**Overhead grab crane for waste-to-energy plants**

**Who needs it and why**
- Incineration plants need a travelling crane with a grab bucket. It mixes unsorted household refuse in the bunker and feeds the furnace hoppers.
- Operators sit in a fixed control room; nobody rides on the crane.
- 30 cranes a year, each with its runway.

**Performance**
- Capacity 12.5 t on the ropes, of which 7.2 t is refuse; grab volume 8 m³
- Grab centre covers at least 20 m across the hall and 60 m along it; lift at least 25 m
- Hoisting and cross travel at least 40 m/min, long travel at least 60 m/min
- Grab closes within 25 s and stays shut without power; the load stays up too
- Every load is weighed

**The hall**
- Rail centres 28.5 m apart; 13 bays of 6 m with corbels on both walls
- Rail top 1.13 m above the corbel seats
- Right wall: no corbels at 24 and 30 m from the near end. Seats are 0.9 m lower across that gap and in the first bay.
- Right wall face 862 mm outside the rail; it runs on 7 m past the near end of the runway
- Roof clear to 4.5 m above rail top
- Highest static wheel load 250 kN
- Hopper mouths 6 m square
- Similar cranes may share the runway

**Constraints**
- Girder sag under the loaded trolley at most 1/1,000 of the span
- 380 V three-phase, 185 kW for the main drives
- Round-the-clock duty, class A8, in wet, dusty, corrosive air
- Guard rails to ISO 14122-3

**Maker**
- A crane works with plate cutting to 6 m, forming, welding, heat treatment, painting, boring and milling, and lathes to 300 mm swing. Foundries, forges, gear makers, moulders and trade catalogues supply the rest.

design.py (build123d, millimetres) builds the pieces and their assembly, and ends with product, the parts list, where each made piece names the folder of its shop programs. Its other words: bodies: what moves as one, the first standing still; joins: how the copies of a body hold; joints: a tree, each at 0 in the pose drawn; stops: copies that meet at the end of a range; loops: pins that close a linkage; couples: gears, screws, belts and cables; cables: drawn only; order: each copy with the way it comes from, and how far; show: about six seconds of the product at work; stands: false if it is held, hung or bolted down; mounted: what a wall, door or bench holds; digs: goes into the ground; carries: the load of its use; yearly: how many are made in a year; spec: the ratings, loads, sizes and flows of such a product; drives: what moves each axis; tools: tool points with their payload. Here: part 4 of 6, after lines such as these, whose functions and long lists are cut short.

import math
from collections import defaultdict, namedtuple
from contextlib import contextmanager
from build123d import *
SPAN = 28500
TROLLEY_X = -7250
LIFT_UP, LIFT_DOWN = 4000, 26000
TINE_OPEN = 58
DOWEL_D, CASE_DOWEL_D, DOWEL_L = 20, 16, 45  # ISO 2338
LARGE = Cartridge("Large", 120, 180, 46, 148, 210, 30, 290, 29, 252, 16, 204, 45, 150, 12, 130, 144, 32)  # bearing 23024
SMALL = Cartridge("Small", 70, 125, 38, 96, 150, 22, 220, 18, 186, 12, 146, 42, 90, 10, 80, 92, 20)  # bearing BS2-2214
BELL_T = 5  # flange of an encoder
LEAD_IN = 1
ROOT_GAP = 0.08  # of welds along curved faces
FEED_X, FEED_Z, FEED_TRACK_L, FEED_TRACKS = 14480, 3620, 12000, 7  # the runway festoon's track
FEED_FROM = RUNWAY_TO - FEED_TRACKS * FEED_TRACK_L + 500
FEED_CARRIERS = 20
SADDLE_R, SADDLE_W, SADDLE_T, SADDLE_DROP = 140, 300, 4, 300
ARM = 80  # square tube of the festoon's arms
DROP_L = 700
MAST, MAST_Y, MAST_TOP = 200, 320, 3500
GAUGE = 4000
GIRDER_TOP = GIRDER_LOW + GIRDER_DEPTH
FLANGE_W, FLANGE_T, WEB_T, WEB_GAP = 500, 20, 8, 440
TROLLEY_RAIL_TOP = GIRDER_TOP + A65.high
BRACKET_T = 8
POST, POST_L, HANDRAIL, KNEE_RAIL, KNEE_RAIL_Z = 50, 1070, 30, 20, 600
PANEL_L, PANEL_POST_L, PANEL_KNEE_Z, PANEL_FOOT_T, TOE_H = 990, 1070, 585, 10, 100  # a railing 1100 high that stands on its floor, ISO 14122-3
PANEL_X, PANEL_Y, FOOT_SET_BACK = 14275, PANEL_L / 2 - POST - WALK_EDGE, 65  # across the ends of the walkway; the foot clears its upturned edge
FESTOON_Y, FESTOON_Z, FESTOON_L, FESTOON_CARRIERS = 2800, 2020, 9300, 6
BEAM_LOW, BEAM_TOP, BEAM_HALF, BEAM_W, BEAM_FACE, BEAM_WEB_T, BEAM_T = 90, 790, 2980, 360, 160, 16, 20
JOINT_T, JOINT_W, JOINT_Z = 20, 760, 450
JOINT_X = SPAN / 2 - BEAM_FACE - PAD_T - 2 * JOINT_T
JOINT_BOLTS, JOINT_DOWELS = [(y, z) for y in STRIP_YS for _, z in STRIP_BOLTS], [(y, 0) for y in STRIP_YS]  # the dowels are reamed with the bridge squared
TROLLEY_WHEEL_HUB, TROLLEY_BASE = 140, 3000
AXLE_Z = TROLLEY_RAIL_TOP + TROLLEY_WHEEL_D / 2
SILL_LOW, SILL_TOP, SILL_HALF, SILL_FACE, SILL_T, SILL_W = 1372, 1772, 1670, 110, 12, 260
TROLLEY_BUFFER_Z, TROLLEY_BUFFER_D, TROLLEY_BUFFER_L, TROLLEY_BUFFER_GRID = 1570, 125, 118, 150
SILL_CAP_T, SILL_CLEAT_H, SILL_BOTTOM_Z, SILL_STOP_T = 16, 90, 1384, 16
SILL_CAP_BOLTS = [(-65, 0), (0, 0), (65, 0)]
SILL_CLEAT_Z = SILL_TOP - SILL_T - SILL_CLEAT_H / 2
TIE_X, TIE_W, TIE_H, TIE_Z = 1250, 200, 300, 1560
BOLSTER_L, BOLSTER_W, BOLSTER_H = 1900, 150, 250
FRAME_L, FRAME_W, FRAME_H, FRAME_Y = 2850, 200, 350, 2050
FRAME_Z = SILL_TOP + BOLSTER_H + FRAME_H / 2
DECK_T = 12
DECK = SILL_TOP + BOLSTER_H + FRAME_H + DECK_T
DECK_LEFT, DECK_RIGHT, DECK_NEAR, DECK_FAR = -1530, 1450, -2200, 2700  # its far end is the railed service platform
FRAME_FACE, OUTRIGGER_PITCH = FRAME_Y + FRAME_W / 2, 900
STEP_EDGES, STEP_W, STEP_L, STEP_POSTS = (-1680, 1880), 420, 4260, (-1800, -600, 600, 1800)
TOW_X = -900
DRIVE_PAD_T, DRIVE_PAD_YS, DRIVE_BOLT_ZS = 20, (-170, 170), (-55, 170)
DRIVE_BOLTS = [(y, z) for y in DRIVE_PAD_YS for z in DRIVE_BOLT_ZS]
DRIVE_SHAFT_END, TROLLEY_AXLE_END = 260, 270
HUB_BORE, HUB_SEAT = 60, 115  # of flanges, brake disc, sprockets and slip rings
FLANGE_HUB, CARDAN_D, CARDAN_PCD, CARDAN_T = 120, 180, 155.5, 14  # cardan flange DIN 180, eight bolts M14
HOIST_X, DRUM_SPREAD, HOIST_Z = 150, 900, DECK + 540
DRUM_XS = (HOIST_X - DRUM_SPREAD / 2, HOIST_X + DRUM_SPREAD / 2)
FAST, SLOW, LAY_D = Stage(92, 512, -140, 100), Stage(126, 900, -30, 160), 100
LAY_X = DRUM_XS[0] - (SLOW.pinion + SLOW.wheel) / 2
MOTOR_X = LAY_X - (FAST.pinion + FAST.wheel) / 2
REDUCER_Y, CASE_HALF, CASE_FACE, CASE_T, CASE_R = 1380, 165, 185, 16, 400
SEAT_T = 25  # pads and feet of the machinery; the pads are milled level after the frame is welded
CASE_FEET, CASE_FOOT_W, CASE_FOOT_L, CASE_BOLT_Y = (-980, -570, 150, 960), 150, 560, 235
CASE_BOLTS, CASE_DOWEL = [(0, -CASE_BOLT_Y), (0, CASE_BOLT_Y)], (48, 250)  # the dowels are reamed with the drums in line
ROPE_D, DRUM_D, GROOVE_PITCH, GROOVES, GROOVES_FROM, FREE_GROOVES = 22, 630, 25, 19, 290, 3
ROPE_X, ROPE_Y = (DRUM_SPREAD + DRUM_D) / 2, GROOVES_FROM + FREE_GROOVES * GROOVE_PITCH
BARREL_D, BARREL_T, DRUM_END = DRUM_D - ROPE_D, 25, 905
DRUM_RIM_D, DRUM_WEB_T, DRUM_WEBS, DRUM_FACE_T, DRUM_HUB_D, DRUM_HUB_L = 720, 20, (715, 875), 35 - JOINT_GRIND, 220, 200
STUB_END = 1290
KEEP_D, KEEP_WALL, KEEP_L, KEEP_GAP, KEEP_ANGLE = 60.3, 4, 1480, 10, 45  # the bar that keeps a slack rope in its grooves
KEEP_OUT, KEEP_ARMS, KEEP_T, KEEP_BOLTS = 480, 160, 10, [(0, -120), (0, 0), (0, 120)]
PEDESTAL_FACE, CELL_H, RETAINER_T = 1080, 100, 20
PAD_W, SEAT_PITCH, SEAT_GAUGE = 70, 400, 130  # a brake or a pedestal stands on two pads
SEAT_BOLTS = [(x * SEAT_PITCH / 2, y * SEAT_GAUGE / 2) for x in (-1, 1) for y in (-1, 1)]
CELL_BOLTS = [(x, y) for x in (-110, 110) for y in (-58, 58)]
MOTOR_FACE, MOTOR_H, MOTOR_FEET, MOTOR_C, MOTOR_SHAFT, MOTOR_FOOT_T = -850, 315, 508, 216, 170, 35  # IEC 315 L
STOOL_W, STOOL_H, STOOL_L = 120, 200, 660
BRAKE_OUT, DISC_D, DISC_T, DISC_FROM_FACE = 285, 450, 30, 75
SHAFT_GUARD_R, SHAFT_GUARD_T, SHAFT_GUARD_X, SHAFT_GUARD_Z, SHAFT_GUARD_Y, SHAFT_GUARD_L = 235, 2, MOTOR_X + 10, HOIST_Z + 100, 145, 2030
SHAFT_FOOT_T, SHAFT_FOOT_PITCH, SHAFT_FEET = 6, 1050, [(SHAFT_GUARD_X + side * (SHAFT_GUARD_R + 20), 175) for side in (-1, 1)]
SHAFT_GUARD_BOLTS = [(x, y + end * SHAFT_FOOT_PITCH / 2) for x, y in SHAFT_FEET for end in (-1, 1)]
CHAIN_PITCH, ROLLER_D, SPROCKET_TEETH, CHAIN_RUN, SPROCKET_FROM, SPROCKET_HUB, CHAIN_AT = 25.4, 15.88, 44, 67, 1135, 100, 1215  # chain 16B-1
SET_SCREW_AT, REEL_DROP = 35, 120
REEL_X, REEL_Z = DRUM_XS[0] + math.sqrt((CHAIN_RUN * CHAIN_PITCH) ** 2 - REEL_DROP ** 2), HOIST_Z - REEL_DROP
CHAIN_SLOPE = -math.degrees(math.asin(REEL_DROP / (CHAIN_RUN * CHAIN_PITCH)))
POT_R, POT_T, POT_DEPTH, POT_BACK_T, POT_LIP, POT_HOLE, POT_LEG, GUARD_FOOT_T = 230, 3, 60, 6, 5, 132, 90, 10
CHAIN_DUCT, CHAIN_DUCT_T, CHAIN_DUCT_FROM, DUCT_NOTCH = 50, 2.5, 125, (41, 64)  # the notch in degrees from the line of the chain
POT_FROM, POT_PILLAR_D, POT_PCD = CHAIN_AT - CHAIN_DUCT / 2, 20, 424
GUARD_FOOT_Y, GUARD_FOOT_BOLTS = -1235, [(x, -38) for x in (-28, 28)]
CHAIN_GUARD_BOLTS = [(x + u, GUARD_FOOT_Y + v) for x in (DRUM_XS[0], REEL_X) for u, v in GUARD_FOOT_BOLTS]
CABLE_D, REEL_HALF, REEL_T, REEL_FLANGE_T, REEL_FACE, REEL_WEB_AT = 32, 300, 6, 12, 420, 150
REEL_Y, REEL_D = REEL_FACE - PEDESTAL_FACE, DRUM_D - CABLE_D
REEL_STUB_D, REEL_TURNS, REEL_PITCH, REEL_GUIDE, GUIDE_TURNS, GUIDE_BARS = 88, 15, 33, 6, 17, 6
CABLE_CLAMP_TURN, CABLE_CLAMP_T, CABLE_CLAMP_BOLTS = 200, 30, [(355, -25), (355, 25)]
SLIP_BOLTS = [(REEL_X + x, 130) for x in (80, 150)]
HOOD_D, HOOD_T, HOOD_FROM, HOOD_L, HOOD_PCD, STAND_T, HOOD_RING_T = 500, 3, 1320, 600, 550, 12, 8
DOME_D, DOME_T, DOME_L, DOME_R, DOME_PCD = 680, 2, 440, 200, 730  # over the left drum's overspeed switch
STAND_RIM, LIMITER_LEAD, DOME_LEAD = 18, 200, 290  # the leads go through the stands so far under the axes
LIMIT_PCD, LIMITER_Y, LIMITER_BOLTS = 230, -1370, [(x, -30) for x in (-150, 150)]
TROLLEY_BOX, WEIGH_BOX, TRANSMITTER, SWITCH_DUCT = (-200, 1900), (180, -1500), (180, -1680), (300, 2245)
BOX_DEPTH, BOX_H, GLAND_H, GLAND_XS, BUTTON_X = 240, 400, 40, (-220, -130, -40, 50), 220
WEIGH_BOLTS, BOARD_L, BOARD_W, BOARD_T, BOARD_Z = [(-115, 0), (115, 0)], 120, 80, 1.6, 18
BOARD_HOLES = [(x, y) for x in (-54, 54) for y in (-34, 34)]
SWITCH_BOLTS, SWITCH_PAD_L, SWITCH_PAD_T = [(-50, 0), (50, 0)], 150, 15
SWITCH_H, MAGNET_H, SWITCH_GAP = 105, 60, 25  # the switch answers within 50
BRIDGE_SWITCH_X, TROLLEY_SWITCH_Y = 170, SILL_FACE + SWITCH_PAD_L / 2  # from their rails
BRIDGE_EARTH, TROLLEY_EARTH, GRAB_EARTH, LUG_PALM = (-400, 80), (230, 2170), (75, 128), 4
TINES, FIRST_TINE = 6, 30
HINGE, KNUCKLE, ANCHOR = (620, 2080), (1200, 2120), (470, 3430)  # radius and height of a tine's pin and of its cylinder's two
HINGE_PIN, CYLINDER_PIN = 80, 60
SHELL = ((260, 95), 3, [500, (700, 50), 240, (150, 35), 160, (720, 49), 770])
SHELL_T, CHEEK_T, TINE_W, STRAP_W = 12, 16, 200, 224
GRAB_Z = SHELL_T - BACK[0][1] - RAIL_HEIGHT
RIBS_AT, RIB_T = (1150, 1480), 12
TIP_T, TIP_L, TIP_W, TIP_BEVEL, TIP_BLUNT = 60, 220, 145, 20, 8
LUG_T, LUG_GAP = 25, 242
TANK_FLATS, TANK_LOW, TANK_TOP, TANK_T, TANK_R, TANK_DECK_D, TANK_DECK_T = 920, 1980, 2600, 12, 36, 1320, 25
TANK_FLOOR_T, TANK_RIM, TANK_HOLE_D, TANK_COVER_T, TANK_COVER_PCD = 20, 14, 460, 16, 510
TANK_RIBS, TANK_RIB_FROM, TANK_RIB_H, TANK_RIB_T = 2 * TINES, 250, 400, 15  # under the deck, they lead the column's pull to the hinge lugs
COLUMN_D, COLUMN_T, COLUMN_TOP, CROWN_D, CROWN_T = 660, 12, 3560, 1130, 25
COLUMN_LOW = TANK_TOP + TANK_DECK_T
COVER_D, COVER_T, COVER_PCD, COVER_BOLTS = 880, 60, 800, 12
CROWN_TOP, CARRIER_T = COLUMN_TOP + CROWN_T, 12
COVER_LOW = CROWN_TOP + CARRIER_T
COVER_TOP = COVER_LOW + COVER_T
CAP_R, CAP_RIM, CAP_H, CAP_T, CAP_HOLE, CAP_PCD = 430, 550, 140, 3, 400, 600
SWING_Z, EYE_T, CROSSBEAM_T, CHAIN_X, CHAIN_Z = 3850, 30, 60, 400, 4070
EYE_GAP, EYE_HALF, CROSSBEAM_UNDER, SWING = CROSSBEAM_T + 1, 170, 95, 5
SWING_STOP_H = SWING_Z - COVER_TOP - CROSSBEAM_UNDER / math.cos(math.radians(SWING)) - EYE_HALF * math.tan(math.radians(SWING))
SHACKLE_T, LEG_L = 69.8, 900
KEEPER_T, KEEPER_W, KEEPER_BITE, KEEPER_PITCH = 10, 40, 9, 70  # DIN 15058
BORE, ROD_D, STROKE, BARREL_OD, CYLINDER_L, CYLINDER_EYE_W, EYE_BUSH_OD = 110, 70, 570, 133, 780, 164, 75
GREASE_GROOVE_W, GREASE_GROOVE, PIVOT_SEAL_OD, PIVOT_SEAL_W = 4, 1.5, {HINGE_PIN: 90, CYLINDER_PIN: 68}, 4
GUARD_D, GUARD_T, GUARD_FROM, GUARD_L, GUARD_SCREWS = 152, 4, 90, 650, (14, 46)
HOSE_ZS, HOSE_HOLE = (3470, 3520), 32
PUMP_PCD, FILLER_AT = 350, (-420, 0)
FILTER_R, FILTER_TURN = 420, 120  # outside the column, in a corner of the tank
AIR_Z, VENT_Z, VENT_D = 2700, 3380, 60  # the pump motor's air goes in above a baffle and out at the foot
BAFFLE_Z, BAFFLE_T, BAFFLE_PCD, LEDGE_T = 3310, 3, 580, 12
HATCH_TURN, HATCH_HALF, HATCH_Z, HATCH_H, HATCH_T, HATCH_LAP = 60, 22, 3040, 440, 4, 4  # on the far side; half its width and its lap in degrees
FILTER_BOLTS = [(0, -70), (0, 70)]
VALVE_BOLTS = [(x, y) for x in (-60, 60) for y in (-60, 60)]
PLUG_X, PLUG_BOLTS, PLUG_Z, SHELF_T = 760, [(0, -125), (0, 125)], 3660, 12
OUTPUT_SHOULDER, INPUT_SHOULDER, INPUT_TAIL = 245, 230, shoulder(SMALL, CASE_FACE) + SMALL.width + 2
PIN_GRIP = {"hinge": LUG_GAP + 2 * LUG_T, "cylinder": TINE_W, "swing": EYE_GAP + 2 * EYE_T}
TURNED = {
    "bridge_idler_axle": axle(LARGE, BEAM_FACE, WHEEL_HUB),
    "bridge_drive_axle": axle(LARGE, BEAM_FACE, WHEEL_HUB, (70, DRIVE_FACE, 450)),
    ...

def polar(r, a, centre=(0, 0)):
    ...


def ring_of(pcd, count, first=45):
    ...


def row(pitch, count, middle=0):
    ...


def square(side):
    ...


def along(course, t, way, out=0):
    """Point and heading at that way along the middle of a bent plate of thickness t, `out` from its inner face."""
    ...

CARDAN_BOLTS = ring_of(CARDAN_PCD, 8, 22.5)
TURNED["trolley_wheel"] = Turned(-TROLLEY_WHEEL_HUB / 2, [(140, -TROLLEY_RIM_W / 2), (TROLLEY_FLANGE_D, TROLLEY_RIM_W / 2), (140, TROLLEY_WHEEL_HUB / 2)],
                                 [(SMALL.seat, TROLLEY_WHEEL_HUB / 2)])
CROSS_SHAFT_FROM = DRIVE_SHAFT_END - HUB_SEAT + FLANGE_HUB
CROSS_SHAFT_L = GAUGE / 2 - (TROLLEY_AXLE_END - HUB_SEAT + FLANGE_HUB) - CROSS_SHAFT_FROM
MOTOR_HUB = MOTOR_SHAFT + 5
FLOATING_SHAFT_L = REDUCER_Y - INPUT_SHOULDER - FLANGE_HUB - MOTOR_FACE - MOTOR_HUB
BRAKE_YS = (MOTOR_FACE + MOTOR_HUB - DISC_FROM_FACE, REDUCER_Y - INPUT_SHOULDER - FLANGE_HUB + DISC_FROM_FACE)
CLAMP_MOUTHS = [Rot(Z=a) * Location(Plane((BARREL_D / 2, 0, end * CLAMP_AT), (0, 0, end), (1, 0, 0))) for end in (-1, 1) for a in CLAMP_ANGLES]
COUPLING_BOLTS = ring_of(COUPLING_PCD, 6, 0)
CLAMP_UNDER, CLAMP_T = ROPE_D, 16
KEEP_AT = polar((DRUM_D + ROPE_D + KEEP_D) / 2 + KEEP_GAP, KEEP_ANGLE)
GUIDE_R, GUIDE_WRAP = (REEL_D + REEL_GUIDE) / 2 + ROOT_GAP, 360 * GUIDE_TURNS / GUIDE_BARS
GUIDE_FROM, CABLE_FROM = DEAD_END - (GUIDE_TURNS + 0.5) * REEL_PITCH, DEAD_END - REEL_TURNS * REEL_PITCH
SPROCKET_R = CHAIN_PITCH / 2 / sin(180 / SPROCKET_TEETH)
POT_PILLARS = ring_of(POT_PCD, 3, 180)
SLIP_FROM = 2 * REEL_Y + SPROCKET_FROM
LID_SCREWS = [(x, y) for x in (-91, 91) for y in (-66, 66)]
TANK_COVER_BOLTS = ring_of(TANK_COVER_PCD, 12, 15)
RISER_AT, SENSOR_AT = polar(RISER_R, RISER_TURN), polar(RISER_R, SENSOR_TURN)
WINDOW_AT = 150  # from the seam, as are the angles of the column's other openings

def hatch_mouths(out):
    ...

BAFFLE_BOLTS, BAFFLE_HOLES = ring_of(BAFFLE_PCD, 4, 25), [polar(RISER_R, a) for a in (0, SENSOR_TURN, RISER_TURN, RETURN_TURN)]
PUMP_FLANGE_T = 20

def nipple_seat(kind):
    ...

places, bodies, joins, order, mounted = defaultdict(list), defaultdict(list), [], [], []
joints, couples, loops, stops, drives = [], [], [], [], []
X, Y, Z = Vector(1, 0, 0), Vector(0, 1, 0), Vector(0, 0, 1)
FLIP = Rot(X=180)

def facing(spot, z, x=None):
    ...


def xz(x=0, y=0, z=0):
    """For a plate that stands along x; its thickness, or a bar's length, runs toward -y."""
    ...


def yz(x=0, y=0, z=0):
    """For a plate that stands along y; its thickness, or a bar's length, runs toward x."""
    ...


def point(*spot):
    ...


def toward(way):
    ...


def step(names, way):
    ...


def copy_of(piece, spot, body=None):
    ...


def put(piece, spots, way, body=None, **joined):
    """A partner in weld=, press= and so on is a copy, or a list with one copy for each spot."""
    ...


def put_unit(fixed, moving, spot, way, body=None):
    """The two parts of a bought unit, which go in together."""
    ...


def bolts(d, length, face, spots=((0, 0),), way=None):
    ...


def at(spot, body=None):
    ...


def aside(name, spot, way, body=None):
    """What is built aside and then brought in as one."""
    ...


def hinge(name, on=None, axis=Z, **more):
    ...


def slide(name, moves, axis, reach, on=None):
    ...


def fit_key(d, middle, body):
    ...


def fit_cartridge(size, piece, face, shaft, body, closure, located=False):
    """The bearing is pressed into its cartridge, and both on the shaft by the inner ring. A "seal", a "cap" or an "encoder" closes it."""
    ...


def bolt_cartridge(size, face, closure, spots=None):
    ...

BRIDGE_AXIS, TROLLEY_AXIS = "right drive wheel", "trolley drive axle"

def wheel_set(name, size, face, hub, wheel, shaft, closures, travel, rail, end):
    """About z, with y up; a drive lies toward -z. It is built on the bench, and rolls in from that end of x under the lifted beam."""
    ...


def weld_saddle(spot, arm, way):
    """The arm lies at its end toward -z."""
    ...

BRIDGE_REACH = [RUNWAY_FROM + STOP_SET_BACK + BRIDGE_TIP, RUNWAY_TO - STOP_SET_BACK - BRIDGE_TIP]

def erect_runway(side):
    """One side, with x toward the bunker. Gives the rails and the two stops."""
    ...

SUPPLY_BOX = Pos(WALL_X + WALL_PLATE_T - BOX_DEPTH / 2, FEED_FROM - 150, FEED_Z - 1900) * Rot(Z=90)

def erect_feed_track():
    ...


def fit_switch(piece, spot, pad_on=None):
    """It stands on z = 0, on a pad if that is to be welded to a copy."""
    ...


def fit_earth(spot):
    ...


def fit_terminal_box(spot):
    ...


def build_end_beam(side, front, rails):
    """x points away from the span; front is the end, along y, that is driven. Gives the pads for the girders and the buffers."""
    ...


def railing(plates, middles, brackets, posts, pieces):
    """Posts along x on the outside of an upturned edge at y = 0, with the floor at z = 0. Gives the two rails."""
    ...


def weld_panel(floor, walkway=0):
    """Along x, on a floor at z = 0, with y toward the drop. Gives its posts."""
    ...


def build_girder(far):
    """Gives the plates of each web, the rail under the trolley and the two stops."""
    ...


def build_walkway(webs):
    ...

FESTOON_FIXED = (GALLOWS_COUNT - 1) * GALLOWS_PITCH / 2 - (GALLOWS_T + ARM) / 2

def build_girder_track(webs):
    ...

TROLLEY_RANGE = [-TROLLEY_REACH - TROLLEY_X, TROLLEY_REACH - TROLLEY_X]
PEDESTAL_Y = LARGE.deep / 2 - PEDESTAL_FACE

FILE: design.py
STOOL_Y = MOTOR_FACE - MOTOR_C - MOTOR_FEET / 2


# It looks down at the grab, as a top limit that doesn't depend on the drums
TOP_LIMIT = facing((HOIST_X, REDUCER_Y - CASE_BOLT_Y - FRAME_W / 2 - SWITCH_PAD_T, FRAME_Z), -Y, -X)


def weld_trolley_frame():
    inner_webs, tops = [], []
    for y, turn in zip(row(GAUGE, 2), (0, 180)):
        with aside(f"trolley sill {len(tops) + 1}", Pos(0, y) * Rot(Z=turn), Y * math.copysign(400, y)):
            tops.append(put("Sill top", Pos(Z=SILL_TOP - SILL_T), Z * 100))
            webs = [put("Sill web", xz(0, v), way * 200, weld=[tops[-1]]) for v, way in ((SILL_FACE, Y), (SILL_T - SILL_FACE, -Y))]
            bottom = put("Sill bottom", Pos(Z=SILL_BOTTOM_Z), -Z * 200, weld=webs)
            for end in (0, 180):
                with at(Rot(Z=end)):
                    put("Trolley drop stop", Pos(TIE_X, 0, SILL_BOTTOM_Z - SILL_STOP_T), -Z * 200, weld=[bottom, *webs])
                    put("Sill cleat", yz(SILL_HALF - SILL_CAP_T, 0, SILL_CLEAT_Z), X * 200, weld=webs)
        inner_webs.append(webs[0])
        if len(tops) == 1:
            ties = put("Trolley tie", [xz(x, GAUGE / 2 - SILL_FACE, TIE_Z) for x in row(2 * TIE_X, 2)], Y * 300, weld=inner_webs)
    joins.extend([tie, inner_webs[1], "weld"] for tie in ties)
    put("Drive pad", [yz(-TIE_X - TIE_W / 2 - DRIVE_PAD_T, y, TIE_Z) for y in DRIVE_PAD_YS], -X * 500, weld=[ties[0]])
    steps = []
    for edge, piece, tie in zip(STEP_EDGES, ("Short step bracket", "Long step bracket"), ties):
        with at(Rot(Z=0 if edge > 0 else 180)):
            brackets = put(piece, [xz(0, y + BRACKET_T / 2) for y in STEP_POSTS], Z * 400, weld=[tie])
            steps.append((put("Trolley step", xz(abs(edge), 0, SILL_TOP), Z * 300, weld=tops + brackets), brackets))
    ys = row(2 * FRAME_Y, 2)
    bolsters = put("Bolster", [yz(-BOLSTER_L / 2, y, SILL_TOP + BOLSTER_H / 2) for y in ys], Z * 300, weld=[tops])
    sides = put("Frame side", [yz(-FRAME_L / 2, y, FRAME_Z) for y in ys], Z * 300, weld=[bolsters])
    ends = put("Frame end", [xz(x, FRAME_Y - FRAME_W / 2, FRAME_Z) for x in row(FRAME_L - FRAME_W, 2)], Z * 500, weld=sides)
    bearers = put("Frame bearer", [yz(FRAME_W - FRAME_L / 2, y, FRAME_Z) for y in (PEDESTAL_Y, *row(2 * CASE_BOLT_Y, 2, REDUCER_Y))], Z * 500, weld=ends)
    fit_switch("Distance sensor", TOP_LIMIT, bearers[1])
    arms = [put(piece, facing((x, FRAME_FACE, DECK - DECK_T - ARM / 2), Y, X), Y * 300, weld=sides[1:])
            for piece, x in (("Tow arm", TOW_X), *[("Deck outrigger", x) for x in row(OUTRIGGER_PITCH, 4)])]
    deck = put("Trolley deck", Pos(Z=DECK - DECK_T), Z * 300, weld=sides + ends + bearers + arms)
    put("Reducer pad", [Pos(x, REDUCER_Y, DECK) for x in CASE_FEET], Z * 300, weld=[deck])
    seats = [*[Pos(x, PEDESTAL_Y) for x in DRUM_XS], *[Pos(MOTOR_X - BRAKE_OUT, y) * Rot(Z=90) for y in BRAKE_YS], *[Pos(REEL_X, y) for y in REEL_FEET]]
    put("Machine pad", [seat * Pos(0, y, DECK) * Rot(Z=90) for seat in seats for y in row(SEAT_GAUGE, 2)], Z * 300, weld=[deck])
    stools = put("Motor stool", [xz(x, STOOL_Y + STOOL_L / 2, DECK + STOOL_H / 2) for x in row(MOTOR_FEET, 2, MOTOR_X)], Z * 300, weld=[deck])
    put("Motor pad", [Pos(x, STOOL_Y, DECK + STOOL_H) for x in row(MOTOR_FEET, 2, MOTOR_X)], Z * 300, weld=[stools])
    return steps, deck


def fit_trolley_railings(steps, deck):
    for edge, (plate, brackets) in zip(STEP_EDGES, steps):
        with at(Pos(edge, 0, SILL_TOP + 15) * Rot(Z=math.copysign(90, edge))):
            railing([plate], [0], brackets, STEP_POSTS, ("Trolley handrail", "Trolley knee rail"))
    middle, back = (DECK_LEFT + DECK_RIGHT) / 2, DECK_FAR - POST
    sides = [Pos(middle + side * (3 * PANEL_L - POST) / 2, back - (PANEL_L + POST) / 2) * Rot(Z=-90 * side) for side in (-1, 1)]
    for spot in [Pos(x, back) for x in row(PANEL_L, 3, middle)] + sides:
        with at(Pos(Z=DECK) * spot):
            weld_panel(deck)


REEL_FEET = row(2 * REEL_FACE - SEAT_T, 2, REEL_Y)


def fit_flange(start, shaft, body):
    """A keyed companion flange on the end of a shaft along z."""
    fit_key(HUB_BORE, start + HUB_SEAT / 2, body)
    put("Companion flange", Pos(Z=start), Z * 200, body, press=[shaft])


def fit_cardan(piece, length, way, body):
    with at(Pos(), body):
        put(piece, Pos(), way)
        for face in (Pos(Z=CARDAN_T), Pos(Z=length - CARDAN_T) * FLIP):
            for spot in CARDAN_BOLTS:
                bolts(14, 30, face, [spot], Z * 700)


def fit_trolley_travel(rails):
    """Wheels, central drive and buffers. Gives the buffers of the near sill."""
    body, buffers = TROLLEY_AXIS, []
    for side, rail in zip((-1, 1), rails):
        for x, kind, closures in ((-TROLLEY_BASE / 2, "drive", ("seal", "cap")), (TROLLEY_BASE / 2, "idler", ("encoder" if side > 0 else "cap", "cap"))):
            with at(facing((x, side * GAUGE / 2, AXLE_Z), Y * side, -X * side)):
                name = body if kind == "drive" else f"trolley {'far' if side > 0 else 'near'} idler"
                end = side if kind == "drive" else -side
                wheel_set(name, SMALL, SILL_FACE, TROLLEY_WHEEL_HUB, "Trolley wheel", f"Trolley {kind} axle", closures, "trolley travel", rail, end)
                if kind == "drive":
                    with at(FLIP):
                        fit_flange(TROLLEY_AXLE_END - HUB_SEAT, f"Trolley drive axle-{len(places['Trolley drive axle'])}", body)
                    if side > 0:  # the cross shafts make one body of both driven wheels
                        del joints[-1], couples[1]
        for turn in (180, 0):
            with at(Pos(0, side * GAUGE / 2) * Rot(Z=turn) * yz(SILL_HALF + SILL_CAP_T)):
                put("Sill cap", Pos(Z=-SILL_CAP_T), Z * 300)
                bolts(12, 30, Pos(0, SILL_CLEAT_Z), SILL_CAP_BOLTS)
                buffers.append(put("Trolley buffer", Pos(0, TROLLEY_BUFFER_Z), Z * 300))
                bolts(12, 25, Pos(0, TROLLEY_BUFFER_Z, 12), square(TROLLEY_BUFFER_GRID))
    with at(Pos(-TROLLEY_BASE / 2, 0, AXLE_Z)):
        unit = [copy_of("Trolley gearmotor", Pos()), copy_of("Trolley gearmotor output", facing((0, 0, 0), Y, -X), body)]
        step(list(unit), -X * 600)
        foot = TROLLEY_BASE / 2 - TIE_X - TIE_W / 2 - DRIVE_PAD_T - 22
        bolts(16, 40, facing((foot, 0, 0), -X, -Y), DRIVE_BOLTS, Z * 600)
        for side in (-1, 1):
            with at(facing((0, 0, 0), Y * side, -X)):
                fit_flange(DRIVE_SHAFT_END - HUB_SEAT, unit[1], body)
                with at(Pos(Z=CROSS_SHAFT_FROM)):
                    fit_cardan("Cross shaft", CROSS_SHAFT_L, X * 500, body)
    # 7.5 kW at 1450 rpm through 23:1: 8.5 kN at the treads, and 50 m/min
    drives.append({"joint": TROLLEY_AXIS, "by": unit, "rated": 1065, "peak": 2130, "speed": 378, "brake": True})
    under = GIRDER_TOP + SWITCH_PAD_T + MAGNET_H + SWITCH_GAP + SWITCH_H
    fit_switch("Limit switch", facing((0, GAUGE / 2 + TROLLEY_SWITCH_Y, under), -Z, Y), "Sill web-4")
    return buffers[:2]


def shaft_line(x, turn=0, y=REDUCER_Y, z=HOIST_Z):
    """About a shaft of the hoist, with z toward the near side."""
    return xz(x, y, z) * Rot(Z=turn)


DRUMS, OUTPUT_SHAFTS = ("left drum", "right drum"), ("Output shaft", "Second output shaft")
ROPE_PER_DEGREE = math.pi * DRUM_D / 360


def build_reducer():
    """On the bench it gets its keys, its encoder and its brake disc."""
    unit = [copy_of("Reducer casing", shaft_line(0))]
    for piece, body, x in (("Input shaft", "motor shaft", MOTOR_X), ("Lay shaft", "lay shaft", LAY_X), *zip(OUTPUT_SHAFTS, DRUMS, DRUM_XS)):
        with at(shaft_line(x)):
            hinge(body)
            unit.append(copy_of(piece, Pos(), body))
    step(list(unit), Z * 100)
    _, fast, lay, left, right = unit
    couples.extend([{"follows": DRUMS[1], "drive": DRUMS[0], "ratio": -1, "between": [right, left], "unit": True},
                    {"follows": "lay shaft", "drive": DRUMS[0], "ratio": -SLOW.wheel / SLOW.pinion, "between": [lay, left], "unit": True},
                    {"follows": "motor shaft", "drive": "lay shaft", "ratio": -FAST.wheel / FAST.pinion, "between": [fast, lay], "unit": True}])
    for x, body in zip(DRUM_XS, DRUMS):
        with at(shaft_line(x)):
            fit_key(*TURNED["output_shaft"].keyways[0], body)
    with at(shaft_line(MOTOR_X)):
        fit_key(*TURNED["input_shaft"].keyways[0], "motor shaft")
        put("Reducer brake disc", Pos(Z=INPUT_SHOULDER), Z * 200, "motor shaft", press=[fast])
        with at(FLIP * Pos(Z=CASE_FACE)):
            put_unit("Small encoder", "Small encoder shaft", Pos(Z=SMALL.high - SMALL.seal_w - 2), Z * 120, "motor shaft")
            bolts(SMALL.bolt, 25, Pos(Z=SMALL.flange_t + BELL_T), ring_of(SMALL.pcd, 4))


def weld_drum(hand):
    """It is stress-relieved, and then the hub's bore and the coupling's face are machined in line. Gives hub, face and shell."""
    with aside(f"drum hub {len(places['Drum hub']) + 1} with webs", Pos(), Z * 100):
        hub = put("Drum hub", Pos(Z=DRUM_END - DRUM_HUB_L), Z * 100)
        webs = [put("Drum web", Pos(Z=z), Z * 300, weld=[hub]) for z in DRUM_WEBS]
    with at(Rot(Y=90 - 90 * hand)):
        shell = put("Rope drum", Pos(), -Z * hand * 300, weld=webs)
        for end in (1, -1):
            put("Drum rim", Rot(Y=90 - 90 * end) * Pos(Z=DRUM_WEBS[1]), Z * end * 100, weld=[shell])
    face = put("Drum face", FLIP * Pos(Z=DRUM_END - DRUM_FACE_T), -Z * 100, weld=[shell])
    return hub, face, shell


def build_drum(hand, shaft):
    """About z, with the stub toward z and the reducer toward -z; hand is -1 for the left drum, whose shell lies the other way round."""
    hub, face, shell = weld_drum(hand)
    stub = put("Drum stub", Pos(), Z * 400, press=[hub])
    put("Barrel coupling", Pos(Z=OUTPUT_SHOULDER - REDUCER_Y), -Z * 200, press=[shaft])
    bolts(20, 60, FLIP * Pos(Z=DRUM_END + 25), COUPLING_BOLTS)
    put("Drum cheek", [FLIP * Pos(Z=DRUM_END) * Rot(Z=turn) for turn in (0, 180)], -Z * 100, weld=[face])
    for piece in ("Wound rope", "Left wound rope"):
        put(piece, Rot(Y=90 - 90 * hand), "wound", linked=[shell])
    for mouth in CLAMP_MOUTHS:
        with at(Rot(Y=90 - 90 * hand) * mouth):
            put("Rope clamp", Pos(), Z * 100)
            bolts(20, 60, Pos(Z=CLAMP_UNDER + CLAMP_T))
    return stub


def weld_pedestal(piece, foot, high, t):
    """It stands on z = 0."""
    sole = put(foot, Pos(), Z * 100)
    plate = put(piece, xz(0, t / 2, high), Z * 100, weld=[sole])
    for turn in (0, 180):
        with at(Rot(Z=turn)):
            put("Pedestal gusset", yz(-6, t / 2, SEAT_T), Y * 150, weld=[sole, plate])


def fit_drum(x, body, shaft):
    """The barrel coupling slides, so the pedestal's bearing locates the drum both ways."""
    high = HOIST_Z - DECK - SEAT_T
    with aside(body, shaft_line(x, 0, 0), [-Y * 200, Z * 1200], body):
        stub = build_drum(math.copysign(1, x - HOIST_X), f"{shaft}-1")
    with aside(f"{body} pedestal", Pos(x, PEDESTAL_Y, DECK + SEAT_T), -Y * 500):
        with aside(f"{body} bearing seat", Pos(Z=CELL_H), Z * 100):
            weld_pedestal("Drum pedestal", "Pedestal foot", high - CELL_H, LARGE.deep)
        put("Load cell", Pos(), -Z * 100)
        bolts(20, 45, Pos(Z=CELL_H + SEAT_T), CELL_BOLTS)
        put("Bearing retainer", xz(0, LARGE.deep / 2, high), Y * 100)
    bolts(20, 45, Pos(x, PEDESTAL_Y, DECK + 2 * SEAT_T), SEAT_BOLTS)
    with at(shaft_line(x, 0, -PEDESTAL_FACE)):
        fit_cartridge(LARGE, "Large cartridge", Pos(), stub, body, "seal", located=True)
        bolts(LARGE.bolt, 80, Pos(Z=LARGE.flange_t), ring_of(LARGE.pcd, 4), Z * 400)


def fit_rope_keeper(x, turn, drum):
    with at(Pos(x, 0) * Rot(Z=turn)):
        with aside(f"{drum} rope keeper", Pos(), Z * 1000):
            sole = put("Rope keeper foot", Pos(KEEP_OUT, 0, DECK), Z * 100)
            arms = put("Rope keeper arm", [xz(0, y + KEEP_T / 2, HOIST_Z) for y in row(KEEP_ARMS, 2)], Z * 100, weld=[sole])
            with at(xz(KEEP_AT[0], 0, HOIST_Z + KEEP_AT[1])):
                bar = put("Rope keeper", Pos(Z=-KEEP_L / 2), -Z * 1000, weld=arms)
                for end in (-1, 1):
                    put("Rope keeper cap", facing((0, 0, end * KEEP_L / 2), Z * end), Z * end * 50, weld=[bar])
        bolts(10, 20, Pos(KEEP_OUT, 0, DECK + KEEP_T), KEEP_BOLTS, Z * 1000)


POTS = (("Chain guard", DRUM_XS[0], HOIST_Z, CHAIN_SLOPE + 180), ("Reel guard", REEL_X, REEL_Z, CHAIN_SLOPE))


def weld_chain_guard():
    backs = [put(f"{name} back", shaft_line(x, 0, POT_BACK_T - POT_FROM, z), Y * 100) for name, x, z, _ in POTS]
    with at(shaft_line(DRUM_XS[0], CHAIN_SLOPE, -CHAIN_AT)):
        ducts = put("Chain duct", [facing((CHAIN_DUCT_FROM - CHAIN_DUCT / 2, side * SPROCKET_R, 0), X, Y * side) for side in (-1, 1)], Z * 100, weld=backs)
    for (_, x, z, turn), back in zip(POTS, backs):
        with at(shaft_line(x, turn, -POT_FROM, z)):
            put("Chain guard pillar", [Pos(*spot) for spot in POT_PILLARS], Z * 100, weld=[back])
            put("Chain guard rim", Pos(), Z * 100, weld=[back, *ducts])
        put("Chain guard foot", Pos(x, GUARD_FOOT_Y, DECK), -Z * 100, weld=[back])


def fit_chain_drive(body):
    """The sprockets go into the open pots; the chain is drawn through the ducts and closed with its link."""
    with at(shaft_line(DRUM_XS[0], 0, 0)):
        fit_key(*TURNED["drum_stub"].keyways[0], DRUMS[0])
    with aside("chain guard", Pos(), -Y * 300):
        weld_chain_guard()
    bolts(10, 20, Pos(Z=DECK + GUARD_FOOT_T), CHAIN_GUARD_BOLTS)
    first = fit_sprocket("Sprocket", shaft_line(DRUM_XS[0], 0, -SPROCKET_FROM), DRUMS[0])
    second = fit_sprocket("Slip sprocket", shaft_line(REEL_X, 0, -SPROCKET_FROM, REEL_Z), body)
    chain = put("Roller chain", shaft_line(DRUM_XS[0], CHAIN_SLOPE, -CHAIN_AT), "threaded")
    couples.append({"follows": body, "drive": DRUMS[0], "between": [second, first], "belt": chain})
    for name, x, z, turn in POTS:
        with at(shaft_line(x, turn, -POT_FROM - POT_DEPTH, z)):
            put(f"{name} front", Pos(), Z * 100)
            bolts(10, 16, Pos(Z=POT_T), POT_PILLARS)


def fit_drum_switch(piece, stand, lead, x, body):
    """It stands before the drum, and is turned by the end of its stub. Gives the face of the stand."""
    with aside(stand.lower(), Pos(x, LIMITER_Y, DECK), -Y * 400):
        sole = put("Limiter foot", Pos(), Z * 100)
        with at(xz(0, -HOOD_FROM - LIMITER_Y, HOIST_Z - DECK)):
            plate = put(stand, Pos(), Y * 100, weld=[sole])
            put("Hose grommet", Pos(0, -lead, STAND_T / 2), Z * 100, press=[plate])
    bolts(10, 20, Pos(x, LIMITER_Y, DECK + 8), LIMITER_BOLTS)
    face = shaft_line(x, 0, -HOOD_FROM - STAND_T)
    with at(face):
        step([copy_of(piece, Pos()), copy_of(f"{piece} shaft", Pos(Z=STUB_END - HOOD_FROM - STAND_T), body)], Z * 200)
        bolts(10, 20, Pos(Z=8), ring_of(LIMIT_PCD, 4))
    return face


def fit_shaft_guard():
    with aside("shaft guard", Pos(), Z * 1000):
        hood = put("Shaft guard", xz(0, SHAFT_GUARD_Y), Z * 100)
        put("Shaft guard foot", [Pos(*spot, DECK) for spot in SHAFT_FEET], -Z * 100, weld=[hood])
    bolts(10, 16, Pos(Z=DECK + SHAFT_FOOT_T), SHAFT_GUARD_BOLTS, Z * 1000)


def fit_sprocket(piece, spot, body):
    with at(spot, body):
        sprocket = put(piece, Pos(), Z * 200)
        bolts(10, 30, facing((0, HUB_BORE / 2 + 30, SET_SCREW_AT), Y))
    return sprocket


def fit_cable_reel():
    body, stubs = "cable drum", []
    with aside("cable drum with pedestals", Pos(), Z * 1500):
        with at(shaft_line(REEL_X, 0, REEL_Y, REEL_Z)):
            hinge(body)
            barrel = put("Reel barrel", Pos(Z=-REEL_HALF), Z * 100, body)
            for wrap in (k * GUIDE_WRAP for k in range(GUIDE_BARS)):
                put("Reel guide", Rot(Z=-wrap) * Pos(Z=GUIDE_FROM + REEL_PITCH * wrap / 360), Z * 700, body, weld=[barrel])
            for turn in (Pos(), FLIP):
                with at(turn, body):
                    web = put("Reel web", Pos(Z=REEL_WEB_AT), Z * 300, weld=[barrel])
                    stubs.append(put("Reel stub", Pos(), Z * 300, weld=[web]))
                    put("Reel flange", Pos(Z=REEL_HALF), Z * 400, weld=[barrel, stubs[-1]])
        for y, side, stub in zip(REEL_FEET, (-1, 1), stubs):
            with aside(f"cable drum pedestal {stubs.index(stub) + 1}", Pos(REEL_X, y, DECK + SEAT_T), Y * side * 400):
                weld_pedestal("Reel pedestal", "Reel foot", REEL_Z - DECK - SEAT_T, SEAT_T)
            with at(facing((REEL_X, REEL_Y, REEL_Z), Y * side, X)):
                fit_cartridge(SMALL, "Small cartridge", Pos(Z=REEL_FACE), stub, body, "seal")
                bolt_cartridge(SMALL, Pos(Z=REEL_FACE), "seal")
                fit_key(*TURNED["reel_stub"].keyways[0], body)
    for y in REEL_FEET:
        bolts(20, 45, Pos(REEL_X, y, DECK + 2 * SEAT_T), SEAT_BOLTS)
    with at(shaft_line(REEL_X, 0, REEL_Y, REEL_Z), body):
        put("Wound cable", Pos(), "wound", linked=[barrel])
        with at(Rot(Z=CABLE_CLAMP_TURN) * Pos(Z=REEL_HALF - CABLE_CLAMP_T)):
            put("Cable clamp", Pos(), X * 60)
            bolts(10, 40, FLIP, CABLE_CLAMP_BOLTS)
    with at(facing((REEL_X, SLIP_FROM, REEL_Z), Y, X)):
        put_unit("Slip ring housing", "Slip ring rotor", Pos(), Z * 500, body)
        with at(Pos(), body):
            bolts(10, 20, facing((0, -HUB_BORE / 2 - 20, SET_SCREW_AT), -Y), way=Z * 900)
    bolts(10, 20, Pos(Z=DECK + 8), SLIP_BOLTS)
    fit_chain_drive(body)


def fit_hoist():
    with aside("hoist reducer", Pos(), Z * 1200):
        build_reducer()
    for k, x in enumerate(CASE_FEET, 1):
        with at(Pos(x, REDUCER_Y, DECK + 2 * SEAT_T)):
            bolts(20, 45, Pos(), CASE_BOLTS)
            put("Reducer dowel", Pos(*CASE_DOWEL, -DOWEL_L), Z * 60, press=[f"Reducer pad-{k}"])
    for drum in zip(DRUM_XS, DRUMS, OUTPUT_SHAFTS):
        fit_drum(*drum)
    fit_cable_reel()
    for keeper in zip(DRUM_XS, (180, 0), DRUMS):
        fit_rope_keeper(*keeper)
    with at(fit_drum_switch("Overspeed switch", "Dome stand", DOME_LEAD, DRUM_XS[0], DRUMS[0])):
        with aside("dome with ring", Pos(), Z * 600):
            ring = put("Dome ring", Pos(), Z * 100)
            put("Dome", Pos(Z=HOOD_RING_T + DOME_L) * FLIP, Z * 100, weld=[ring])
        bolts(10, 20, Pos(Z=HOOD_RING_T), ring_of(DOME_PCD, 4))
    with at(fit_drum_switch("Height limiter", "Limiter stand", LIMITER_LEAD, DRUM_XS[1], DRUMS[1])):
        with aside("limiter hood", Pos(), Z * 600):
            ring = put("Hood ring", Pos(), Z * 100)
            shell = put("Hood shell", Pos(Z=HOOD_RING_T), Z * 100, weld=[ring])
            put("Hood lid", Pos(Z=HOOD_RING_T + HOOD_L), Z * 100, weld=[shell])
        bolts(10, 20, Pos(Z=HOOD_RING_T), ring_of(HOOD_PCD, 4))
    motor = put_unit("Hoist motor", "Hoist rotor", shaft_line(MOTOR_X, 0, MOTOR_FACE), Z * 1200, "motor shaft")
    for side in (-1, 1):
        bolts(24, 60, Pos(MOTOR_X + side * MOTOR_FEET / 2, STOOL_Y, HOIST_Z - MOTOR_H + MOTOR_FOOT_T), [(0, y) for y in row(MOTOR_FEET, 2)], [Z * 62, X * side * 100])
    with at(facing((MOTOR_X, MOTOR_FACE, HOIST_Z), Y, X)):
        fit_key(80, MOTOR_SHAFT / 2, "motor shaft")
        put("Motor brake disc", Pos(), Z * 300, "motor shaft", press=[motor[1]])
        with at(Pos(Z=MOTOR_HUB)):
            fit_cardan("Floating shaft", FLOATING_SHAFT_L, -Y * 800, "motor shaft")
    for y in BRAKE_YS:
        with at(Pos(MOTOR_X - BRAKE_OUT, y, DECK + SEAT_T) * Rot(Z=90)):
            put("Thruster brake", Pos(), Y * 600)
            bolts(20, 45, Pos(Z=SEAT_T), SEAT_BOLTS)
    fit_shaft_guard()
    # 132 kW at 990 rpm through 39.75:1, for both drums; grab, refuse and ropes ask for 40,400 N m, and the two brakes hold 3.5 times that
    drives.append({"joint": DRUMS[0], "by": motor, "rated": 48000, "peak": 86000, "speed": 150, "brake": True})


def fit_trolley_electrics(deck):
    put("Hose grommet", Pos(*SWITCH_DUCT, DECK - DECK_T / 2), Z * 100, press=[deck])
    fit_switch("Weighing transmitter", Pos(*TRANSMITTER, DECK))
    fit_terminal_box(Pos(*TROLLEY_BOX, DECK))
    fit_earth(Pos(*TROLLEY_EARTH, DECK) * Rot(Z=180))
    with at(Pos(*WEIGH_BOX, DECK)):
        put("Weighing box", Pos(), Z * 200)
        bolts(10, 20, Pos(Z=8), WEIGH_BOLTS)
        put("Summing board", Pos(Z=BOARD_Z), Z * 100)
        put("Pan screw", [Pos(x, y, BOARD_Z + BOARD_T) for x, y in BOARD_HOLES], Z * 100)
        put("Weighing box lid", Pos(Z=70), Z * 100)
        put("Pan screw", [Pos(x, y, 73) for x, y in LID_SCREWS], Z * 30)


def fit_pin(kind, d, centre, keeper_side):
    """In the plane of a tine, a headed pin along z, locked by a keeper plate."""
    piece, face = f"{kind.capitalize()} pin", PIN_GRIP[kind] / 2
    with at(Pos(*centre) * Rot(Z=keeper_side)):
        with aside(f"{kind} pin {len(places[piece]) + 1} with nipple", Pos(), -Z * (2 * face + 30)):
            put(piece, Pos(), Z * 100)
            put("Grease nipple", Pos(Z=nipple_seat(kind)) * FLIP, -Z * 40)
        with at(Pos(d / 2 - KEEPER_BITE, 0, face)):
            put("Keeper plate", Pos(), [X * (KEEPER_BITE + 2), Z * 50])
            bolts(12, 25, Pos(Z=KEEPER_T), [(KEEPER_W / 2 + 5, y) for y in row(KEEPER_PITCH, 2)])


def fit_bush(piece, seal, eye, ends):
    """It is pressed in from z; its seals sit at those ends."""
    bush, face = put(piece, Pos(), Z * 200, press=[eye]), TURNED[piece.lower().replace(" ", "_")].inside[-1][1]
    for end in ends:
        with at(end):
            put(seal, Pos(Z=face - LEAD_IN - PIVOT_SEAL_W), Z * 50, press=[bush])


TINE_PLANES = [Rot(Z=FIRST_TINE + 360 * k / TINES) * xz() for k in range(TINES)]


def fit_power_unit():
    body = "pump shaft"
    hinge(body)
    _, pistons = put_unit("Oil pump", "Oil pump shaft", Pos(), Z * 1700, body)
    with aside("pump motor", Pos(), Z * 1300):
        motor = put_unit("Pump motor", "Pump rotor", Pos(Z=PUMP_FLANGE_T), Z * 100, body)
        put("Pump coupling", Pos(), -Z * 100, body, press=[motor[1], pistons])
    bolts(16, 60, Pos(Z=PUMP_FLANGE_T + 20), ring_of(PUMP_PCD, 4))
    # 30 kW at 1470 rpm; 104 l/min fill the six cylinders in 19 s
    drives.append({"joint": body, "by": motor, "rated": 195, "peak": 430, "speed": 8820, "brake": False})

def build_grab_head():
    halves = []
    for turn in (0, 180):
        halves.append(put("Tank half", Rot(Z=FIRST_TINE + turn) * Pos(Z=(TANK_LOW + TANK_TOP) / 2), Z * 800, weld=halves))
    deck = put("Tank deck", Pos(Z=TANK_TOP), Z * 200, weld=halves)
    put("Tank rib", [Rot(Z=FIRST_TINE + 360 * (k + 0.5) / TANK_RIBS) * xz(0, TANK_RIB_T / 2, TANK_TOP) for k in range(TANK_RIBS)], -Z * 700,
        weld=[deck, [halves[2 * k // TANK_RIBS] for k in range(TANK_RIBS)]])
    floor = put("Tank floor", Pos(Z=TANK_LOW - TANK_FLOOR_T), -Z * 100, weld=halves)
    column = put("Grab column", Rot(Z=HATCH_TURN - WINDOW_AT) * Pos(Z=COLUMN_LOW), Z * 200, weld=[deck])
    put("Baffle ledge", Pos(Z=BAFFLE_Z - LEDGE_T), Z * 400, weld=[column])
    crown = put("Crown plate", Pos(Z=COLUMN_TOP), Z * 200, weld=[column])
    for k, plane in enumerate(TINE_PLANES):
        with at(plane):
            put("Hinge lug", [Pos(Z=z - LUG_T / 2) for z in row(LUG_GAP + LUG_T, 2)], X * 400, weld=[deck, floor, [halves[k // 3], halves[(k - 1) % TINES // 3]]])
            put("Anchor lug", [Pos(Z=z - CHEEK_T / 2) for z in row(TINE_W - CHEEK_T, 2)], X * 400, weld=[crown, column])
    post = put("Plug post", Pos(CROWN_D / 2 + 20, 0, COLUMN_TOP) * Rot(Z=90), X * 200, weld=[crown])
    put("Plug shelf", Pos(PLUG_X, 0, PLUG_Z - SHELF_T), Z * 200, weld=[post])
    put("Drain plug", Pos(*FILLER_AT, TANK_LOW - TANK_FLOOR_T) * FLIP, -Z * 60)
    with at(Pos(Z=COLUMN_LOW)):
        put("Breather", Pos(*FILLER_AT), Z * 60)
        with at(Rot(Z=FILTER_TURN) * Pos(FILTER_R, 0)):
            put("Return filter", Pos(), [Z * 320, X * 500])
            bolts(10, 20, Pos(Z=8), FILTER_BOLTS, [Z * 150, X * 500])
        put("Bulkhead fitting", Pos(*RISER_AT), Z * 1400)
        put("Tank sensor", Pos(*SENSOR_AT), Z * 1400)
        fit_power_unit()
    with at(Pos(Z=TANK_LOW - TANK_FLOOR_T) * FLIP):
        put("Tank cover", Pos(), Z * 200)
        bolts(12, 35, Pos(Z=TANK_COVER_T), TANK_COVER_BOLTS)
    with at(Pos(Z=BAFFLE_Z + BAFFLE_T)):
        baffle = put("Air baffle", Pos(Z=-BAFFLE_T), Z * 500)
        bolts(10, 16, Pos(), BAFFLE_BOLTS, Z * 500)
        put("Cable grommet", [Pos(*spot, -6) for spot in BAFFLE_HOLES], Z * 500, press=[baffle])
    for k in range(TINES):
        with at(Rot(Z=360 * k / TINES) * Pos((COLUMN_D - COLUMN_T) / 2, 0)):
            put("Hose grommet", [yz(z=z) for z in HOSE_ZS], X * 500, press=[column])
    for turn, z in ((0, VENT_Z), (FILTER_TURN, AIR_Z)):
        with at(Rot(Z=turn)):
            put("Cable grommet", yz((COLUMN_D - COLUMN_T) / 2, 0, z), [X * 20, Z * 120, X * 700], press=[column])
    with at(Rot(Z=HATCH_TURN) * Pos(Z=HATCH_Z)):
        put("Hatch", Pos(), X * 600)
        for mouth in hatch_mouths(HATCH_T):
            bolts(10, 16, mouth, way=Z * 500)
    with aside("valve block on its carrier", Pos(Z=CROWN_TOP), Z * 400):
        put("Valve carrier", Pos(), Z * 100)
        put("Valve block", Pos(), -Z * 100)
        put("Sunk screw", [Pos(*spot, CARRIER_T) for spot in VALVE_BOLTS], Z * 50)
    with aside("grab cover", Pos(), Z * 400):
        cover = put("Grab cover", Pos(Z=COVER_LOW), Z * 100)
        put("Swing stop", xz(0, LUG_T / 2, COVER_TOP + SWING_STOP_H / 2), Z * 100, weld=[cover])
        put("Suspension eye", [xz(0, y + EYE_T / 2) for y in row(EYE_GAP + EYE_T, 2)], Z * 100, weld=[cover])
        put("Cap pillar", [Pos(x, y, COVER_TOP) for x, y in ring_of(CAP_PCD, 4)], Z * 100, weld=[cover])
    bolts(24, 100, Pos(Z=COVER_TOP), ring_of(COVER_PCD, COVER_BOLTS, 0))
    put("Grab cap", Pos(Z=CROWN_TOP + CAP_H) * FLIP, Z * 500)
    bolts(10, 20, Pos(Z=CROWN_TOP + CAP_H + CAP_T), ring_of(CAP_PCD, 4))
    with at(Pos(PLUG_X, 0, PLUG_Z)):
        put("Grab plug box", Pos(), Z * 300)
        bolts(10, 20, Pos(Z=8), PLUG_BOLTS)
        fit_earth(Pos(*GRAB_EARTH))


def weld_tine():
    """In its own plane: x is the radius, y the height."""
    shell = put("Tine shell", Pos(), Z * 100)
    cheeks = [put("Tine cheek", Pos(Z=z - CHEEK_T / 2), Z * math.copysign(500, z), weld=[shell]) for z in row(TINE_W - CHEEK_T, 2)]
    back = put("Tine back", Pos(), Z * 700, weld=cheeks)
    boss = put("Hinge boss", Pos(*HINGE), Z * 400, weld=cheeks)
    lever = Vector(KNUCKLE) - Vector(HINGE)
    put("Tine roof", facing(Vector(HINGE) + lever * 0.47 + Y * 60, Z.cross(lever), lever), Y * 200, weld=cheeks)
    for way in RIBS_AT:
        spot, heading = along(SHELL, SHELL_T, way, SHELL_T + ROOT_GAP)
        out = Vector(polar(1, heading - 90))
        for side in (-1, 1):
            put("Tine rib", facing((*spot, side * TINE_W / 2), out.cross(Z * side), out) * Pos(Z=-RIB_T / 2), Z * side * 400, weld=[shell, cheeks[side > 0]])
    put("Tine tip", facing((SHELL[0][0] - TIP_L, SHELL[0][1] - TIP_T - 1, 0), Y, X), -X * 200, weld=[shell, back])
    for turn in (Pos(), FLIP):
        with at(Pos(*HINGE) * turn * Pos(Z=STRAP_W / 2)):
            fit_bush("Hinge bush", "Hinge seal", boss, [Pos()])


def fit_tine(k):
    tine, barrel, piston = f"tine {k}", f"cylinder {k}", f"piston {k}"
    with aside(tine, Pos(), X * 600, tine):
        weld_tine()
    fit_pin("hinge", HINGE_PIN, HINGE, 90)
    down = (Vector(KNUCKLE) - Vector(ANCHOR)).normalized()
    with aside(barrel, Pos(), Z.cross(down) * 900):
        unit = [copy_of("Cylinder barrel", facing(ANCHOR, down, Z.cross(down)), barrel), copy_of("Cylinder rod", facing(KNUCKLE, -down, Z.cross(down)), piston)]
        step(list(unit), Z * 100)
        for body, eye, centre in zip((barrel, piston), unit, (ANCHOR, KNUCKLE)):
            with at(Pos(*centre), body):
                fit_bush("Eye bush", "Eye seal", eye, [Pos(), FLIP])  # the fork round the eye also keeps it in
        with at(facing(KNUCKLE, -down, Z.cross(down)), piston):
            for turn in (0, 180):
                with at(Rot(Z=turn)):
                    put("Rod guard", Pos(Z=GUARD_FROM + GUARD_L / 2), X * 200)
                    bolts(10, 20, yz(GUARD_D / 2), [(0, GUARD_FROM + z) for z in GUARD_SCREWS])
    fit_pin("cylinder", CYLINDER_PIN, ANCHOR, 90)
    with at(Pos(), tine):
        fit_pin("cylinder", CYLINDER_PIN, KNUCKLE, 205)
    with at(Pos(*HINGE)):
        hinge(tine, range=[0, TINE_OPEN])
    with at(Pos(*ANCHOR)):
        hinge(barrel, range=[-5, 5])
        slide(piston, piston, down, [-STROKE, 0], barrel)
    loops.append({"between": [piston, tine], "at": point(*KNUCKLE), "axis": toward(Z)})
    # 18 MPa on a bore of 110 at the shortest lever, 20 MPa at the relief valve; one valve works all six, and the brake is the check valve
    drives.append({"joint": tine, "by": unit, "rated": 81000, "peak": 90000, "speed": 3.1, "brake": True})


LEG_Y = (TINE_W - SHACKLE_T) / 2
LEG_LEAN = math.degrees(math.atan2(ROPE_X - CHAIN_X, HOIST_Z - GRAB_Z - CHAIN_Z))


def build_grab():
    build_grab_head()
    for k, plane in enumerate(TINE_PLANES):
        with at(plane):
            fit_tine(k + 1)
    with at(xz()):
        with aside("crossbeam with bush", Pos(), Y * 400, "crossbeam"):
            beam = put("Crossbeam", Pos(Z=-CROSSBEAM_T / 2), Z * 100)
            with at(Pos(0, SWING_Z)):
                fit_bush("Swing bush", "Hinge seal", beam, [Pos(), FLIP])
        fit_pin("swing", HINGE_PIN, (0, SWING_Z), 270)
        for side in (-1, 1):
            with at(Pos(side * CHAIN_X, CHAIN_Z) * Rot(Z=-side * LEG_LEAN), "crossbeam"):
                put("Chain leg", [Pos(Z=z) for z in row(2 * LEG_Y, 2)], Y * 300)
                fit_pin("cylinder", CYLINDER_PIN, (0, 0), 270)
            joins.extend([f"Chain leg-{len(places['Chain leg']) - k}", f"Cylinder pin-{len(places['Cylinder pin'])}", "linked"] for k in (0, 1))


TROLLEY = Pos(TROLLEY_X, 0)
GRAB = Pos(TROLLEY_X + HOIST_X, 0, GRAB_Z)


def erect_crane():
    slide("bridge travel", "bridge", Y, BRIDGE_REACH)
    with at(TROLLEY * Pos(Z=TROLLEY_RAIL_TOP)):
        slide("trolley travel", "trolley", X, TROLLEY_RANGE, "bridge")
    with at(TROLLEY):
        joints.append({"name": "hoist", "type": "cord", "on": "trolley", "moves": "crossbeam", "at": point(HOIST_X, 0, HOIST_Z), "axis": [0, 0, -1],
                       "range": [-LIFT_UP, LIFT_DOWN]})
    with at(GRAB * Pos(Z=SWING_Z)):
        hinge("grab head", "crossbeam", Y, range=[-SWING, SWING], holds_by="load")
        stops.extend({"joint": "grab head", "at": end, "between": ["Swing stop-1", "Crossbeam-1"]} for end in (-SWING, SWING))
    runways = {}
    for side, x, turn in (("left", -SPAN / 2, 0), ("right", SPAN / 2, 180)):
        with at(Pos(x, 0) * Rot(Z=turn)):
            runways[side] = erect_runway(side)
    erect_feed_track()
    pads = []
    with at(Pos(), "bridge"):
        for side, x, turn, front in (("left", -SPAN / 2, 180, 1), ("right", SPAN / 2, 0, -1)):
            with aside(f"{side} end carriage", Pos(x, 0) * Rot(Z=turn), [Z * 60, X * -x / 5]):
                near_and_far, buffers = build_end_beam(side, front, runways[side][0])
            pads.append(near_and_far)
        stops.extend({"joint": "bridge travel", "at": end, "between": pair} for end, *pair in zip(BRIDGE_REACH, buffers, runways["right"][1]))
        rails = []
        for name, side in (("far girder", 1), ("near girder", -1)):
            with aside(name, Pos(0, side * GAUGE / 2), [Z * 1200, Y * side * 5000]):
                webs, rail, ends = build_girder(side > 0)
                build_walkway(webs[side]) if side < 0 else build_girder_track(webs[side])
            rails.insert(0, rail)
            for turn, near_and_far in zip((0, 180), pads):
                with at(Pos(0, side * GAUGE / 2) * Rot(Z=turn) * yz(-JOINT_X, 0, JOINT_Z)):
                    put("Dowel", [Pos(*spot, -JOINT_T - DOWEL_L) for spot in JOINT_DOWELS], Z * 500, press=[near_and_far[side > 0]])
                    bolts(24, 65, Pos(), JOINT_BOLTS, Z * 500)
    with aside("trolley", TROLLEY, Z * 2500, "trolley"):
        steps, deck = weld_trolley_frame()
        buffers = fit_trolley_travel(rails)
        fit_hoist()
        fit_trolley_railings(steps, deck)
        fit_trolley_electrics(deck)
    with at(TROLLEY, "trolley"):
        drop = put("Drop arm", Pos(TOW_X, FESTOON_Y + (SADDLE_W + ARM) / 2, DECK - DECK_T - ARM - DROP_L), -Z * 300, weld=["Tow arm-1"])
        weld_saddle(xz(TOW_X, FESTOON_Y, FESTOON_Z - SADDLE_DROP), drop, [-Y * 20, -Z * 2500])
    stops.extend({"joint": "trolley travel", "at": end, "between": pair} for end, *pair in zip(TROLLEY_RANGE, buffers, ends))
    with aside("grab", GRAB, -Z * 1000, "grab head"):
        build_grab()
    couples.append({"follows": "hoist", "drive": DRUMS[0], "ratio": ROPE_PER_DEGREE, "drum": "Wound rope-1"})


cables, EARTH = [], "green rubber"


def cable(d, *runs, finish="black rubber"):
    """Each run is a body, the place that its spots count from, and the spots; a spot may end in a direction."""
    through = []
    for body, place, *spots in runs:
        with at(place):
            through += [[body, point(*spot[:3]), *[toward(way) for way in spot[3:]]] for spot in spots]
    cables.append({"d": d, "finish": finish, "through": through})


def hang_ropes():
    for sx in (-1, 1):
        for sy in (-1, 1):
            x, z = polar(LEG_L, 90 - LEG_LEAN, (CHAIN_X, CHAIN_Z))
            down = Vector(sx * (x - ROPE_X), sy * (LEG_Y - ROPE_Y), GRAB_Z + z - HOIST_Z).normalized()
            cable(ROPE_D, ("trolley", TROLLEY, (HOIST_X + sx * ROPE_X, sy * ROPE_Y, HOIST_Z, down)),
                  ("crossbeam", GRAB, (sx * x, sy * LEG_Y, z, down)), finish="steel")


LANES = ((-110, 40), (-50, 40), (50, 36), (110, 30))  # where each festoon cable lies on the saddles, and its diameter
RUNWAY_LOOP, GIRDER_LOOP = 1550, 500
HOME = Pos()


def over_saddle(lane, d, before, after):
    """Over a saddle about y, toward x; before and after are how deep the loops hang straight."""
    r = SADDLE_R + d / 2 + 6
    return [*[(-r - 40, lane, -before, Z)] * bool(before), (-r, lane, 0, Z), (0, lane, r, X), (r, lane, 0, -Z), *[(r + 40, lane, -after, -Z)] * bool(after)]


def loops_of(name, fixed, towed, turn, count, lane, d, depth):
    """The runs of one festoon cable; fixed and towed are the body and the place of the two end saddles."""
    saddles = [fixed, *[(f"{name} carrier {k}", fixed[1] + (towed[1] - fixed[1]) * k / (count + 1)) for k in range(1, count + 1)], towed]
    return [(body, Pos(spot) * Rot(Z=turn), *over_saddle(lane, d, depth * (k > 0), depth * (k <= count))) for k, (body, spot) in enumerate(saddles)]


BOX_SIDE, OUTER_TRAY, INNER_TRAY = PANEL_Y - GAUGE / 2 + 300, SPAN / 2 - 35, SPAN / 2 - 90


def over_near_girder(x, lift):
    """From the side of the bridge's box over the girder's end; the cables lie one above the other."""
    return [(x, y, GIRDER_TOP + 40 + lift, Y) for y in (BOX_SIDE, FLANGE_W / 2 - GAUGE / 2 + lift / 2)]


def along_end_beam(x, lift, *ys):
    return [(x, y, BEAM_TOP + 30 + lift, Y) for y in ys]


def backward(spots):
    return [(*spot[:3], *[-way for way in spot[3:]]) for spot in spots[::-1]]


def lay_festoons():
    feed_z, girder_z = FEED_Z - SADDLE_DROP, FESTOON_Z - SADDLE_DROP
    along_runway = "runway", ("runway", Vector(FEED_X, FEED_FROM, feed_z)), ("bridge", Vector(FEED_X, MAST_Y, feed_z)), 90, FEED_CARRIERS
    along_girder = "girder", ("bridge", Vector(FESTOON_FIXED, FESTOON_Y, girder_z)), ("trolley", Vector(TROLLEY_X + TOW_X, FESTOON_Y, girder_z)), 180, FESTOON_CARRIERS
    for run, depth in ((along_runway, RUNWAY_LOOP), (along_girder, GIRDER_LOOP)):  # the tow wires are shorter than the cables, and take the pull
        cable(6, *loops_of(*run, 18, 6, depth - 60), finish="steel")
    for k, (lane, d) in enumerate(LANES):
        gland, side, lift = GLAND_XS[k], row(50, 4)[k], 55 * k
        to_mast = [*over_near_girder(OUTER_TRAY, lift), *along_end_beam(OUTER_TRAY, lift, lift / 2 - 900), *along_end_beam(SPAN / 2 + 130, lift, -100, MAST_Y)]
        cable(d, ("runway", SUPPLY_BOX, (gland, 0, BOX_H + GLAND_H, Z), (gland, 0, BOX_H + 150, Z)),
              *loops_of(*along_runway, lane, d, RUNWAY_LOOP),
              ("bridge", HOME, (FEED_X - lane, MAST_Y + 180, 2200, -Z), (SPAN / 2 + 130, MAST_Y + 330 - lift, BEAM_TOP + 360, -Z), *backward(to_mast)))
        up = TOW_X - 250 + side
        cable(d, ("bridge", HOME, *over_near_girder(INNER_TRAY, lift), *along_end_beam(INNER_TRAY - 65, lift, lift / 2 - 900, 800),
                  (SPAN / 2 - side, 1500, 1270), (SPAN / 2 - side, GAUGE / 2, 1440, Y), (SPAN / 2 - side, 2400, 1310)),
              *loops_of(*along_girder, lane, d, GIRDER_LOOP),
              ("trolley", TROLLEY, (up, FESTOON_Y + 220 - lane / 2, girder_z - 260, Y), (up, FESTOON_Y + 440, girder_z, Z), (up, FESTOON_Y + 440, DECK - 100, Z),
               (up, FESTOON_Y + 200, DECK + 140, -Y), (up, TROLLEY_BOX[1] + 300, DECK + 140, -Y), (TOW_X + 50, TROLLEY_BOX[1] + side, DECK + 140, X),
               (TROLLEY_BOX[0] - 300, TROLLEY_BOX[1] + side, DECK + 140, X)))
